**ETD29 horizontal coil former**

**Who needs it**
- Transformer makers who wind switch-mode transformers and chokes for 250 V mains equipment, typically at 100 kHz.
- They buy it bare, wind it, solder the leads to its terminals and add cores and clips.

**Volume and cost**
- 500,000 a year.
- A cheap commodity part; cost matters a great deal.

**It must fit**
- Two ETD 29/16/10 core halves (IEC 63093-6): round leg 9.2 to 9.8 mm; back up to 30.6 x 9.8 mm; window at least 22.0 mm across and 21.4 mm long. The ferrite faces must meet.
- Two spring clips: 33.6 mm between arms, 8.7 mm wide, strip up to 0.4 mm. They latch 10.45 mm from the plane where the cores meet, and each pulls with up to 60 N.
- A 1.6 mm board with 1.6 mm holes at 5.08 mm pitch, in rows 25.4 mm apart: seven in one row, six in the other, whose middle hole is missing.

**Targets**
- Footprint within 39 x 39 mm; height above the board at most 27 mm.
- Winding cross-section at least 85 mm².
- At least 0.4 mm of solid insulation between winding and core. The winder adds margin tape or triple-insulated wire for mains separation.
- Leads of 0.25 to 1 mm reach every terminal, with room above the board for two turns of the thickest.
- Flying leads up to 3 mm thick can leave at the top.
- Terminals carry 2 A, withstand a 10 N pull before and after soldering, and stand at least 1 mm out below the board.
- The end with terminal 1 can be told from above after winding.

**Environment**
- Insulation class F (155 °C); UL 94 V-0.
- Dip soldering at 350 °C for 3.5 s.
- Flux must wash out from underneath.

The designer's answer:

## What the core leaves for copper

The ferrite fixes most of the spool. The bore must pass a 9.8 mm leg, the flanges must fit a window 22.0 mm across, and the length over them must stay under 21.4 mm so that the ferrite faces meet first.

- Bore: 10.1 mm in the middle, opening at 0.5° to 10.28 mm at the mouths.
- Flanges: 21.7 mm across, 21.1 mm over both. This leaves 0.15 mm at each side and each end.
- Tube: 11.8 mm outside. The wall is 0.85 mm in the middle and 0.76 mm at the ends of the winding.
- Winding width: 19.4 mm at axis height, slightly more above and below because of draft.

The winding section is 19.4 x (21.7 − 11.8)/2 = 96 mm². A 1.5 mm tube wall would give 19.4 x (21.7 − 13.1)/2 = 83 mm² and miss the target.

## Where the terminals can go

The main choices set the height and the tool.

| Choice | Taken | Alternative, and why it loses |
|---|---|---|
| Terminal carrier | Rails under the cores' backs, outside the flanges | A plate under the winding stacks 2 mm of wraps, 3.5 mm of grip, a 0.8 mm floor and 21.1 mm of flange: 27.4 mm, over the limit |
| Body | One moulding | A tube joined by half-laps has sleeves of about 0.4 mm, half the 0.8 mm wall the resin wants, and adds a joining step |
| Mould opening | Halves parting at the tube's axis, with a slide at each end | Opening along the tube leaves the space between the flanges as an undercut almost 5 mm deep |
| Terminals | Square wire pressed into round holes | Moulded-in pins mean loading 13 pieces into an open mould each cycle |

The core's back reaches only 4.9 mm below the axis, so there is height for a rail and bosses beside the winding. The axis sits 14.1 mm above the board. The flange ears reach 24.4 mm.

## Holding the cores without stopping them

Each end is a frame: top plate, two posts and a rail round a window for the core's back. The window is 31.1 mm wide for a 30.6 mm core. Low lands stand 10.3 mm apart for a 9.8 mm core and keep it from turning. They open to 11.1 mm at the outer end to lead it in.

The clip's arms run along the posts' outer faces, which are 33.4 mm apart. Four lugs, 34.8 mm over each pair, have a ramp outward and a square catch inward at 10.45 mm from the middle. Each arm spreads 0.6 mm to pass. The clip seat is at least 9.1 mm high for the 8.7 mm strip. Ledges above and below it extend to 34.9 mm, so the latched arms stay inside that width.

A clip's 60 N puts 30 N on each lug:

- Lug root: 30 / (1.4 x 4.3) = 5 MPa average shear.
- Post, as a simply supported bar: 30 x 10.3 / 4 = 77 N·mm on 1.1 x 4.7² / 6 = 4.05 mm³, about 19 MPa in bending. The rounded nose and the lug's offset add to this.
- Tube, at its thin ends: 60 / 26.5 mm² = 2.3 MPa tension.

The resin breaks at about 120 MPa at room temperature. At 155 °C and under a lasting pull it bears much less, so these sums don't yet show that the lugs and posts hold; they need the chosen grade's hot creep strength.

## Getting the leads from tube to pin

The disc is cut off flush with the rail's underside, and its foot curves down to the rail at R0.6. Below it, three tongues 1.0 mm wide reach the full depth of the winding, with lead slots 4.1 mm wide between them. All but the middle one at the six-pin end have a boss behind them. Neighbouring bosses leave 2.4 mm at their roots, enough for a 1 mm lead. Outside them, round-topped stubs guide the wire through 2.0 mm of height under the rail. A hook inside each corner cheek does this for the end pins. Its ledge is only about 0.8 mm deep outside the end boss's neck, so a 1 mm lead goes straight from the slot to the end pin.

At the top, a gap 5.2 mm wide and about 3.5 mm deep lets flying leads out. It leaves two ears at each end. Gussets back three of them. The fourth, on the side of pin 1, has a rectangular tab 6.6 mm long, which marks that end from above. Rims and ears are rounded to spare the enamel.

Four pegs hold the bosses 3.1 mm above the board. That is the room for wraps and for washing out flux.

## A square pin in a round hole

The pin is 0.7 mm square and 0.95 mm over its rounded corners. The hole is 0.85 mm, so each corner bites 0.05 mm and the flats stay clear. A 0.6 mm wire with the same corner radius measures 0.81 mm over its corners and would not grip. The same corners hold the wrapped lead until it is soldered.

The hole is blind and 3.5 mm deep, and its floor sets the pin's height. A 40° mouth, 1.1 mm across, leads the cut end in and leaves 3.16 mm of grip. Estimated holding force: 0.62 mm of rim in contact x 3.16 mm x 130 MPa crushing pressure x 0.2 friction = about 50 N. About half may remain after the plastic relaxes. Both figures need pull tests.

The current density is 2 A / 0.49 mm² = 4.1 A/mm².

## Materials and processes at half a million a year

| Piece | Count | Material | Process | What it asks of the shape |
|---|---|---|---|---|
| Body | 1 | PBT-GF30 V0, black, in a grade approved for class F systems | Injection moulding | Draft from the axis up and down, and outward for the slides; walls near 0.8 mm; no thick lumps |
| Pin | 13 | Phosphor bronze (CuSn6), tin over nickel | Drawn square wire, plated on the reel, straightened and cut | One section throughout; no head |

Glass-filled PA66 takes up water and changes size. Phenolic resists solder heat better, but it is brittle in walls this thin and leaves flash to trim beside the enamelled wire.

The slides form the bore, windows, clip seats and wire guides. Core pins in the lower half form the 13 holes, placed with the shrinkage allowance. A gate in each end frame fills its bosses directly, instead of through the thin tube. The flow fronts then meet in the middle of the tube, where the clip causes 60 / 29.2 mm² = 2.1 MPa.

Resin and wire are bought in. Cores and clips are the customer's.

## From mould to wound transformer

1. Mould the body and remove both gates.
2. Cut the pins from plated wire.
3. Press them in from below to the hole floors, a row at a time, with an anvil in the core window behind the rail.
4. Gauge bore, pin length and position; pack in trays.
5. The customer winds on a mandrel through the bore, tapes over the turns, wraps and solders the leads, then fits cores and clips.

## Verdict against the brief

| Target | Verdict |
|---|---|
| Cores fit, ferrite meets first | Met: 0.3 mm spare in window length and on the largest leg |
| Clips fit, 60 N each | Fit met; strength to be tested hot, as the joints between plates and flanges are not worked out |
| Board pattern | Met: seven and six pins; 0.95 mm corners in 1.6 mm holes |
| Footprint 39 x 39 mm | Met: 34.6 x 34.9 mm |
| Height 27 mm | Met: 24.4 mm |
| Winding section 85 mm² | Met between the full flanges and between the tongues, 96 mm²; missed across the lead slots, outside the outer tongues and across the gap at the top, which are open |
| Solid insulation 0.4 mm | Met towards the round leg, 0.76 mm of tube, and the backs, about 0.8 mm of flange; missed towards the outer legs, which face the turns across air, so the winder must tape over them. Tape 0.4 mm thick leaves 19.4 x 4.55 = 88 mm² of winding; the buyer has yet to agree to it |
| Leads to 1 mm, two turns | Met: 2.4 mm between bosses, 3.1 mm for wraps |
| Flying leads 3 mm | Met: gap 5.2 mm wide, about 3.5 mm deep |
| 2 A per terminal | To be tested for temperature rise |
| 10 N pull | To be tested before and after soldering |
| 1 mm below the board | Met: 3.4 − 1.6 = 1.8 mm |
| Pin 1 end visible | Met: tab on the top plate |
| Class F, V-0 | Resin chosen for both; the approved grade must be bought |
| Solder heat | To be tested |
| Flux washes out | To be tested; only pegs and pins reach the board |
| Low cost | Not costed |

Weak points:

- **Thin walls.** Draft takes the ears to about 0.7 mm and the tube ends to 0.76 mm, so first shots must prove that they fill.
- **Press fit.** The corners load the hole's rim locally; cracking and relaxation need checking.
- **Bare cut ends.** Cutting plated wire exposes bronze at the tips, so solder must wet the plated sides.
- **Mains separation.** The path round the flange edges is short, so it depends on the winder's tape or insulated wire.

## Turns that lack a full flange

A full winding reaches 21.7 / 2 = 10.85 mm below the axis, and so do the tongues. Tongues of 9.3 mm would guard only 19.4 x (9.3 − 5.9) = 66 mm², and the outermost turns could spread towards the bosses, about 0.9 mm further out.

At the six-pin end, two tongues alone would leave a middle opening 9.2 mm wide. A third one splits it into two slots of 4.1 mm, like those at the other end. Outside the outer tongues, at both ends, the turns also lack a flange for about 3 mm on each side, up to the disc's edge. Tape must hold the turns where they cross the slots and these side openings.

The filling and stiffness of this third tongue have to be tried before release, as it has no boss behind it.

The gap at the top must stay open for the flying leads, and the slots and side openings for the leads to the pins. Does the buyer accept a smaller winding section across these openings, 5.2 mm, 4.1 mm and about 3 mm wide?

design.py (build123d, millimetres) builds the pieces and their assembly, and ends with product, the parts list, where each made piece names the folder of its shop programs. Its other words: joins: how the copies of a body hold; order: each copy with the way it comes from, and how far; part_of: the larger machine; yearly: how many are made in a year; spec: the ratings, loads, sizes and flows of such a product.

FILE: design.py
"""ETD29 horizontal coil former: one moulding with 13 pressed-in pins. The tube lies along x; the pins' tips are at z = 0."""
from math import radians, tan

from build123d import *


DRAFT = 0.6
SLOPE = tan(radians(DRAFT))
EDGE_R = 0.2
CORNER_R = 0.3
AXIS_Z = 17.5

# Spool, for a pair of ETD 29/16/10 cores (IEC 63093-6)
BORE_D, BORE_DRAFT = 10.1, 0.5  # stays within the standard's 10.0 to 10.3
TUBE_D, TUBE_ROOT_R = 11.8, 0.15
FLANGE_D = 21.7
WINDING_W = 19.4
OVER_FLANGES = 21.1  # 0.3 under the shortest core window
EAR_GAP, EAR_ANGLE, EAR_R = 5.2, 4, 0.6
TONGUE_W, TONGUE_X, TONGUE_Z, TONGUE_R = 1.0, 9.8, AXIS_Z - FLANGE_D / 2, 0.4  # as deep as a full winding
LEAD_R = 0.6  # the lead slots' roof curves down to the rail, which a higher slot would leave under 0.8 thick

# End frames, round the back of a core of 30.6 x 9.8
LENGTH, WIDTH, FRAME_H = 34.6, 35.0, 13.4
FRAME_X = OVER_FLANGES / 2 - 0.1  # the drafted frame laps the flange's back
CHEEK_X, POST_X = 13.6, 15.2
POST_R, JOINT_W = 0.8, 17.0
WINDOW_W, WINDOW_H = 31.1, 11.5
LAND_W, LAND_GAP, LAND_MOUTH = 1.9, 10.3, 11.1
RIB_Y, RIB_T = 4.0, 0.9
GUSSET_L, GUSSET_H, TAB_L, TAB_H = 2.7, 2.9, 6.6, 2.6
EJECTOR_D, EJECTOR_DEPTH, EJECTOR_X, EJECTOR_Y = 3.2, 0.05, 14.8, 11.9

# Seats for the ETD 29 spring clip, 33.6 between its arms and 8.7 wide
OVER_POSTS, CLIP_SEAT_H = 33.4, 9.2
OVER_LUGS, LUG_H, LUG_CREST, LUG_L = 34.8, 4.3, 0.5, 1.4

# Pins of CuSn6, for board holes of 1.6 on the 2.54 (0.1 inch) grid
PITCH, ROW_SPACING, PLACES = 5.08, 25.4, 7
PIN_W, PIN_CORNER_R = 0.7, 0.05  # drawn square wire, 0.95 over its corners
PIN_L = 10.0
PIN_HOLE_D = 0.85  # +-0.02, from ground core pins; the wire's four corners bite in and its flats stay clear
PIN_MOUTH_D, PIN_MOUTH_ANGLE = 1.1, 40  # leads the cut wire in

# Under the rails
BOSS_W, BOSS_X, BOSS_Z, BOSS_DRAFT = 2.7, 13.9, 6.5, 2
NECK_W, NECK_X, END_NECK_X = 2.3, 15.1, 16.4
STUB_W, STUB_H, STUB_Z = 1.4, 2.0, 6.8
CHEEK_T, HOOK_R = 1.5, 0.7
PEG_D, PEG_X, PEG_Y, PEG_Z, PEG_R = 1.1, 16.6, 16.7, 3.4, 0.1

TOP_Z, RAIL_Z = AXIS_Z + FRAME_H / 2, AXIS_Z - FRAME_H / 2
ROOT_Z = RAIL_Z + EDGE_R  # bosses and necks begin inside the rail
FULL_ROW = [(i - PLACES // 2) * PITCH for i in range(PLACES)]
KEYED_ROW = [y for y in FULL_ROW if y != 0]
PIN_PLACES = [(side * ROW_SPACING / 2, y, 0) for side, row in ((-1, KEYED_ROW[::-1]), (1, FULL_ROW)) for y in row]
END_X, NOSE_X = LENGTH / 2, (OVER_FLANGES + BOSS_W) / 2
ACROSS = Plane((0, 0, AXIS_Z), x_dir=(0, 1, 0), z_dir=(1, 0, 0))
OUTWARD, HANGING = (Align.MIN, Align.CENTER), (Align.CENTER, Align.MAX)


def drafted(plan, z, up=0, down=0, angle=DRAFT, end_r=0):
    """A prism on the plan that is widest at height z and narrows upward and downward, to ends with edges of end_r."""
    with BuildPart(mode=Mode.PRIVATE) as prism:
        if down:
            extrude(plan, down, taper=angle)
            mirror(about=Plane.XY, mode=Mode.REPLACE)
        if up:
            extrude(plan, up, taper=angle)
        if end_r:
            ends = prism.faces().filter_by(Plane.XY).filter_by(lambda face: abs(face.center().Z) > end_r)
            fillet(ends.edges(), end_r)
    return Pos(0, 0, z) * prism.part


def boss():
    """A round-nosed pin boss; its foot is rounded where the lead runs to the pin."""
    with BuildPart(mode=Mode.PRIVATE) as block:
        with BuildSketch(mode=Mode.PRIVATE) as plan:
            Circle(BOSS_W / 2)
            Rectangle(BOSS_X - NOSE_X, BOSS_W, align=OUTWARD)
        add(drafted(plan.sketch, ROOT_Z, down=ROOT_Z - BOSS_Z, angle=BOSS_DRAFT))
        fillet(block.faces().sort_by(Axis.Z)[0].edges().sort_by(Axis.X)[:-1], EDGE_R)
    return block.part


def stub():
    """A round-topped wire guide that stands on z = 0 and narrows toward +x."""
    with BuildPart(mode=Mode.PRIVATE) as guide:
        for x in (BOSS_X, END_X):
            radius = STUB_W / 2 - SLOPE * (x - BOSS_X)
            with BuildSketch(Plane.YZ.offset(x)):
                with Locations((0, STUB_H - STUB_W / 2)):
                    Circle(radius)
                    Rectangle(2 * radius, STUB_H - STUB_W / 2, align=HANGING)
        loft(ruled=True)
        fillet(guide.faces().sort_by(Axis.X)[-1].edges().sort_by(Axis.Z)[1:], EDGE_R)
    return guide.part


def end_frame(row):
    """Top plate, posts and rail at the +x end, with a pin boss at each y of the row."""
    pin_boss, guide = boss(), stub()
    with BuildPart(mode=Mode.PRIVATE) as frame:
        # Outer part, with the ledges and cheeks that guide the clip
        with BuildSketch(mode=Mode.PRIVATE) as outer:
            with Locations(((CHEEK_X + END_X) / 2, 0)):
                Trapezoid(WIDTH, END_X - CHEEK_X, 90 - DRAFT, rotation=-90)
            fillet(outer.vertices().group_by(Axis.X)[-1], CORNER_R)
        add(drafted(outer.sketch, AXIS_Z, FRAME_H / 2, AXIS_Z - BOSS_Z))
        with BuildSketch(Plane.XZ):
            with Locations(((CHEEK_X + END_X) / 2, AXIS_Z)):
                Trapezoid(CLIP_SEAT_H, END_X - CHEEK_X, 90 - DRAFT, rotation=90)
        extrude(amount=WIDTH, both=True, mode=Mode.SUBTRACT)
        tops = frame.faces().filter_by(lambda face: face.normal_at().Z > 0.5)
        fillet([edge for top in tops for edge in top.edges().sort_by(Axis.X)[1:]], EDGE_R)

        # Inner part, with the round-nosed posts; its edges are rounded, but square where it joins the flange
        with BuildSketch(mode=Mode.PRIVATE) as inner:
            with Locations((FRAME_X, 0)):
                Rectangle(POST_X - FRAME_X, OVER_POSTS, align=OUTWARD)
            fillet(inner.vertices().group_by(Axis.X)[-1], POST_R)
            fillet(inner.vertices().group_by(Axis.X)[0], CORNER_R)
        add(drafted(inner.sketch, AXIS_Z, FRAME_H / 2, FRAME_H / 2, end_r=EDGE_R))
        with BuildSketch(mode=Mode.PRIVATE) as joint:
            with Locations((FRAME_X, 0)):
                Rectangle(NOSE_X - FRAME_X, JOINT_W, align=OUTWARD)
        add(drafted(joint.sketch, AXIS_Z, FRAME_H / 2, FRAME_H / 2))

        # Clip lugs: a ramp outward, a square catch inward
        with BuildSketch(mode=Mode.PRIVATE) as lug:
            root, crest = -2 * CORNER_R, (OVER_LUGS - OVER_POSTS) / 2
            with Locations((FRAME_X, OVER_POSTS / 2)):
                Polygon((0, root), (LUG_L, root), (LUG_L, 0), (LUG_CREST, crest), (0, crest), align=None)
        mirror(add(drafted(lug.sketch, AXIS_Z, LUG_H / 2, LUG_H / 2, end_r=EDGE_R)), Plane.XZ)

        # Core window; the lands between its grooves slope to lead the core in
        for x, gap in ((FRAME_X, LAND_GAP), (END_X, LAND_MOUTH)):
            flare = 2 * SLOPE * (x - FRAME_X)
            with BuildSketch(ACROSS.offset(x)):
                RectangleRounded(WINDOW_W + flare, gap, EDGE_R)
                with GridLocations(PITCH, 0, PLACES - 1, 1):
                    Rectangle(PITCH - LAND_W + flare, WINDOW_H + flare)
        loft(ruled=True, mode=Mode.SUBTRACT)

        # Room for the leads under the rail, with a hook inside each cheek
        with BuildSketch(Plane.YZ.offset(CHEEK_X)) as room:
            with Locations((0, RAIL_Z)):
                Rectangle(WIDTH - 2 * CHEEK_T, RAIL_Z - STUB_Z - STUB_H, align=HANGING)
                Rectangle(2 * max(row) - STUB_W, RAIL_Z, align=HANGING)
            fillet(room.vertices(), HOOK_R)
        extrude(amount=END_X - CHEEK_X, taper=-DRAFT, mode=Mode.SUBTRACT)

        # Pin bosses, their necks and the wire-guide stubs
        with Locations([(NOSE_X, y) for y in row]):
            add(pin_boss)
        with BuildSketch(mode=Mode.PRIVATE) as necks:
            for places, end in ((row[1:-1], NECK_X), ((row[0], row[-1]), END_NECK_X)):
                with Locations([(NOSE_X, y) for y in places]):
                    RectangleRounded(end - NOSE_X, NECK_W, CORNER_R, align=OUTWARD)
        add(drafted(necks.sketch, ROOT_Z, down=ROOT_Z - STUB_Z))
        with Locations([(0, y, STUB_Z) for y in row[1:-1]]):
            add(guide)

        # Standoff pegs
        with BuildSketch(mode=Mode.PRIVATE) as pegs:
            with Locations((PEG_X, PEG_Y), (PEG_X, -PEG_Y)):
                Circle(PEG_D / 2)
        add(drafted(pegs.sketch, BOSS_Z, down=BOSS_Z - PEG_Z, angle=BOSS_DRAFT, end_r=PEG_R))

        # Ejector seats
        with Locations((EJECTOR_X, EJECTOR_Y, TOP_Z), (EJECTOR_X, -EJECTOR_Y, TOP_Z)):
            Hole(EJECTOR_D / 2, EJECTOR_DEPTH)
    return frame.part


def flange():
    """The flange at the +x end, with three tongues that hold the turns below its cut-off foot."""
    face, back, rim = WINDING_W / 2, OVER_FLANGES / 2, FLANGE_D / 2
    with BuildPart(mode=Mode.PRIVATE) as disc:
        # Disc with a gap between its ears, and a foot that is flush with the rail's underside
        with BuildSketch(Plane.YZ.offset(face)) as outline:
            with Locations((0, AXIS_Z)):
                Circle(rim)
            with Locations((0, TOP_Z)):
                Trapezoid(EAR_GAP, AXIS_Z + rim - TOP_Z, 90 + EAR_ANGLE, align=(Align.CENTER, Align.MIN), mode=Mode.SUBTRACT)
            fillet(outline.vertices().group_by(Axis.Y)[-1], EAR_R)
            with Locations((0, RAIL_Z)):
                Rectangle(FLANGE_D, RAIL_Z, align=HANGING, mode=Mode.SUBTRACT)
        extrude(amount=back - face)

        # Draft on the winding face and behind the ears
        with BuildSketch(Plane.XZ):
            with Locations((face, AXIS_Z)):
                Polygon((0, 0), (SLOPE * rim, rim), (-face, rim), (-face, -rim), (SLOPE * rim, -rim), align=None)
            with Locations((back, TOP_Z)):
                Polygon((0, 0), (0, rim), (-SLOPE * rim, rim), align=None)
        extrude(amount=FLANGE_D, both=True, mode=Mode.SUBTRACT)

        # Foot, rim, ears and the gap's floor are rounded, to spare the wire's enamel
        fillet(disc.faces().sort_by(Axis.Z)[0].edges().sort_by(Axis.X)[0], LEAD_R)
        edges = disc.faces().filter_by(lambda side: side.normal_at().X < -0.9).edges()
        fillet([edge for edge in edges if edge.geom_type != GeomType.LINE or edge.length < EAR_GAP], CORNER_R)

        # Tongues, with the lead slots between them
        with BuildSketch(mode=Mode.PRIVATE) as strips:
            with Locations([(TONGUE_X, y) for y in (-PITCH, 0, PITCH)]):
                RectangleRounded(NOSE_X - TONGUE_X, TONGUE_W, TONGUE_R, align=OUTWARD)
        add(drafted(strips.sketch, RAIL_Z + LEAD_R, down=RAIL_Z + LEAD_R - TONGUE_Z, end_r=CORNER_R))
    return disc.part


def half_bore():
    """The room of the core's centre leg, from the middle to the +x mouth, which is chamfered."""
    back = OVER_FLANGES / 2
    mouth = BORE_D / 2 + tan(radians(BORE_DRAFT)) * back
    with BuildPart(mode=Mode.PRIVATE) as bore:
        with BuildSketch(Plane.XY.offset(AXIS_Z)):
            Polygon((0, 0), (END_X, 0), (END_X, mouth + EDGE_R), (back, mouth + EDGE_R),
                    (back - EDGE_R, mouth), (0, BORE_D / 2), align=None)
        revolve(axis=Axis(ACROSS.origin, ACROSS.z_dir))
    return bore.part


def rib(length, height, sloped=False):
    """A drafted rib on the +x top plate, from the flange outward."""
    with BuildPart(mode=Mode.PRIVATE) as blade:
        with BuildSketch(Plane.XY.offset(-CORNER_R)):
            Rectangle(length, RIB_T, align=OUTWARD)
        extrude(amount=height + CORNER_R, taper=DRAFT)
        if sloped:
            split(bisect_by=Plane((length, 0, 0), z_dir=(height, 0, length)), keep=Keep.BOTTOM)
        fillet(blade.faces().filter_by(lambda face: face.normal_at().Z > 0.5).edges().group_by(SortBy.LENGTH)[-1], EDGE_R)
    return Pos(FRAME_X, 0, TOP_Z) * blade.part


def make_body():
    gusset, tab = rib(GUSSET_L, GUSSET_H, sloped=True), rib(TAB_L, TAB_H)
    with BuildPart() as body:
        # Winding tube, flanges and end frames
        with BuildSketch(ACROSS):
            Circle(TUBE_D / 2)
        extrude(amount=OVER_FLANGES / 2, both=True)
        ends = ((0, FULL_ROW), (180, KEYED_ROW))
        for turn, _ in ends:
            add(flange(), rotation=(0, 0, turn))
        winding_face = body.faces().sort_by(SortBy.AREA)[-1]
        fillet(winding_face.edges().filter_by(GeomType.LINE, reverse=True), TUBE_ROOT_R)
        for turn, row in ends:
            add(end_frame(row), rotation=(0, 0, turn))
            add(half_bore(), rotation=(0, 0, turn), mode=Mode.SUBTRACT)

        # Gussets behind three ears; the ear at pin 1 has a tab across the plate
        for piece, turn, y in ((gusset, 0, RIB_Y), (gusset, 0, -RIB_Y), (gusset, 180, -RIB_Y), (tab, 180, RIB_Y)):
            with Locations((0, y, 0)):
                add(piece, rotation=(0, 0, turn))

        # Blind holes, whose floors stop the pins
        with Locations([Plane((x, y, BOSS_Z), z_dir=(0, 0, -1)) for x, y, _ in PIN_PLACES]):
            CounterSinkHole(PIN_HOLE_D / 2, PIN_MOUTH_D / 2, PIN_L - BOSS_Z, PIN_MOUTH_ANGLE)
    return body.part


def make_pin():
    with BuildPart() as pin:
        with BuildSketch():
            RectangleRounded(PIN_W, PIN_W, PIN_CORNER_R)
        extrude(amount=PIN_L)
    return pin.part


if __name__ == "__main__":
    body, pin = make_body(), make_pin()
    assembly = Compound(children=[
        Location() * body,  # Body-1
        *[Location(place) * pin for place in PIN_PLACES],  # Pin
    ])

PINS = [f"Pin-{i + 1}" for i in range(len(PIN_PLACES))]
product = {
    "name": "ETD29 horizontal coil former, 13 pins",
    "yearly": 500000,
    "pieces": {
        # Glass-filled V-0 PBT, bought with approval for class F (155 C) insulation systems;
        "Body": {"folder": "body", "material": "PBT-GF30 V0", "finish": "black plastic"},
        "Pin": {"folder": "pin", "material": "phosphor bronze", "finish": "tin"},
    },
    "joins": [[pin, "Body-1", "press"] for pin in PINS],
    "order": [{"put": ["Body-1"]}, {"put": PINS, "from": [0, 0, -1], "travel": PIN_L}],
    "part_of": "switch-mode transformer",
    "spec": {"size": [LENGTH, WIDTH, 28], "grams": 5.3, "volts": 250, "amps": 2, "hz": 100000,
             "mates": [["Body-1", "ETD bobbin 29"], ["Body-1", "spring clip 33.6 x 8.7"], ["Pin-1", "board grid 5.08 x 25.4"]],
             # A clip presses with up to 60 N, half of it on each lug; a pin is pulled with 10 N
             "loads": [{"on": "Body-1", "newtons": 30, "way": [end, 0, 0], "at": [end * FRAME_X, side * OVER_POSTS / 2, AXIS_Z]}
                       for end in (1, -1) for side in (1, -1)] + [{"on": "Pin-1", "newtons": 10, "way": [0, 0, -1]}]},
}
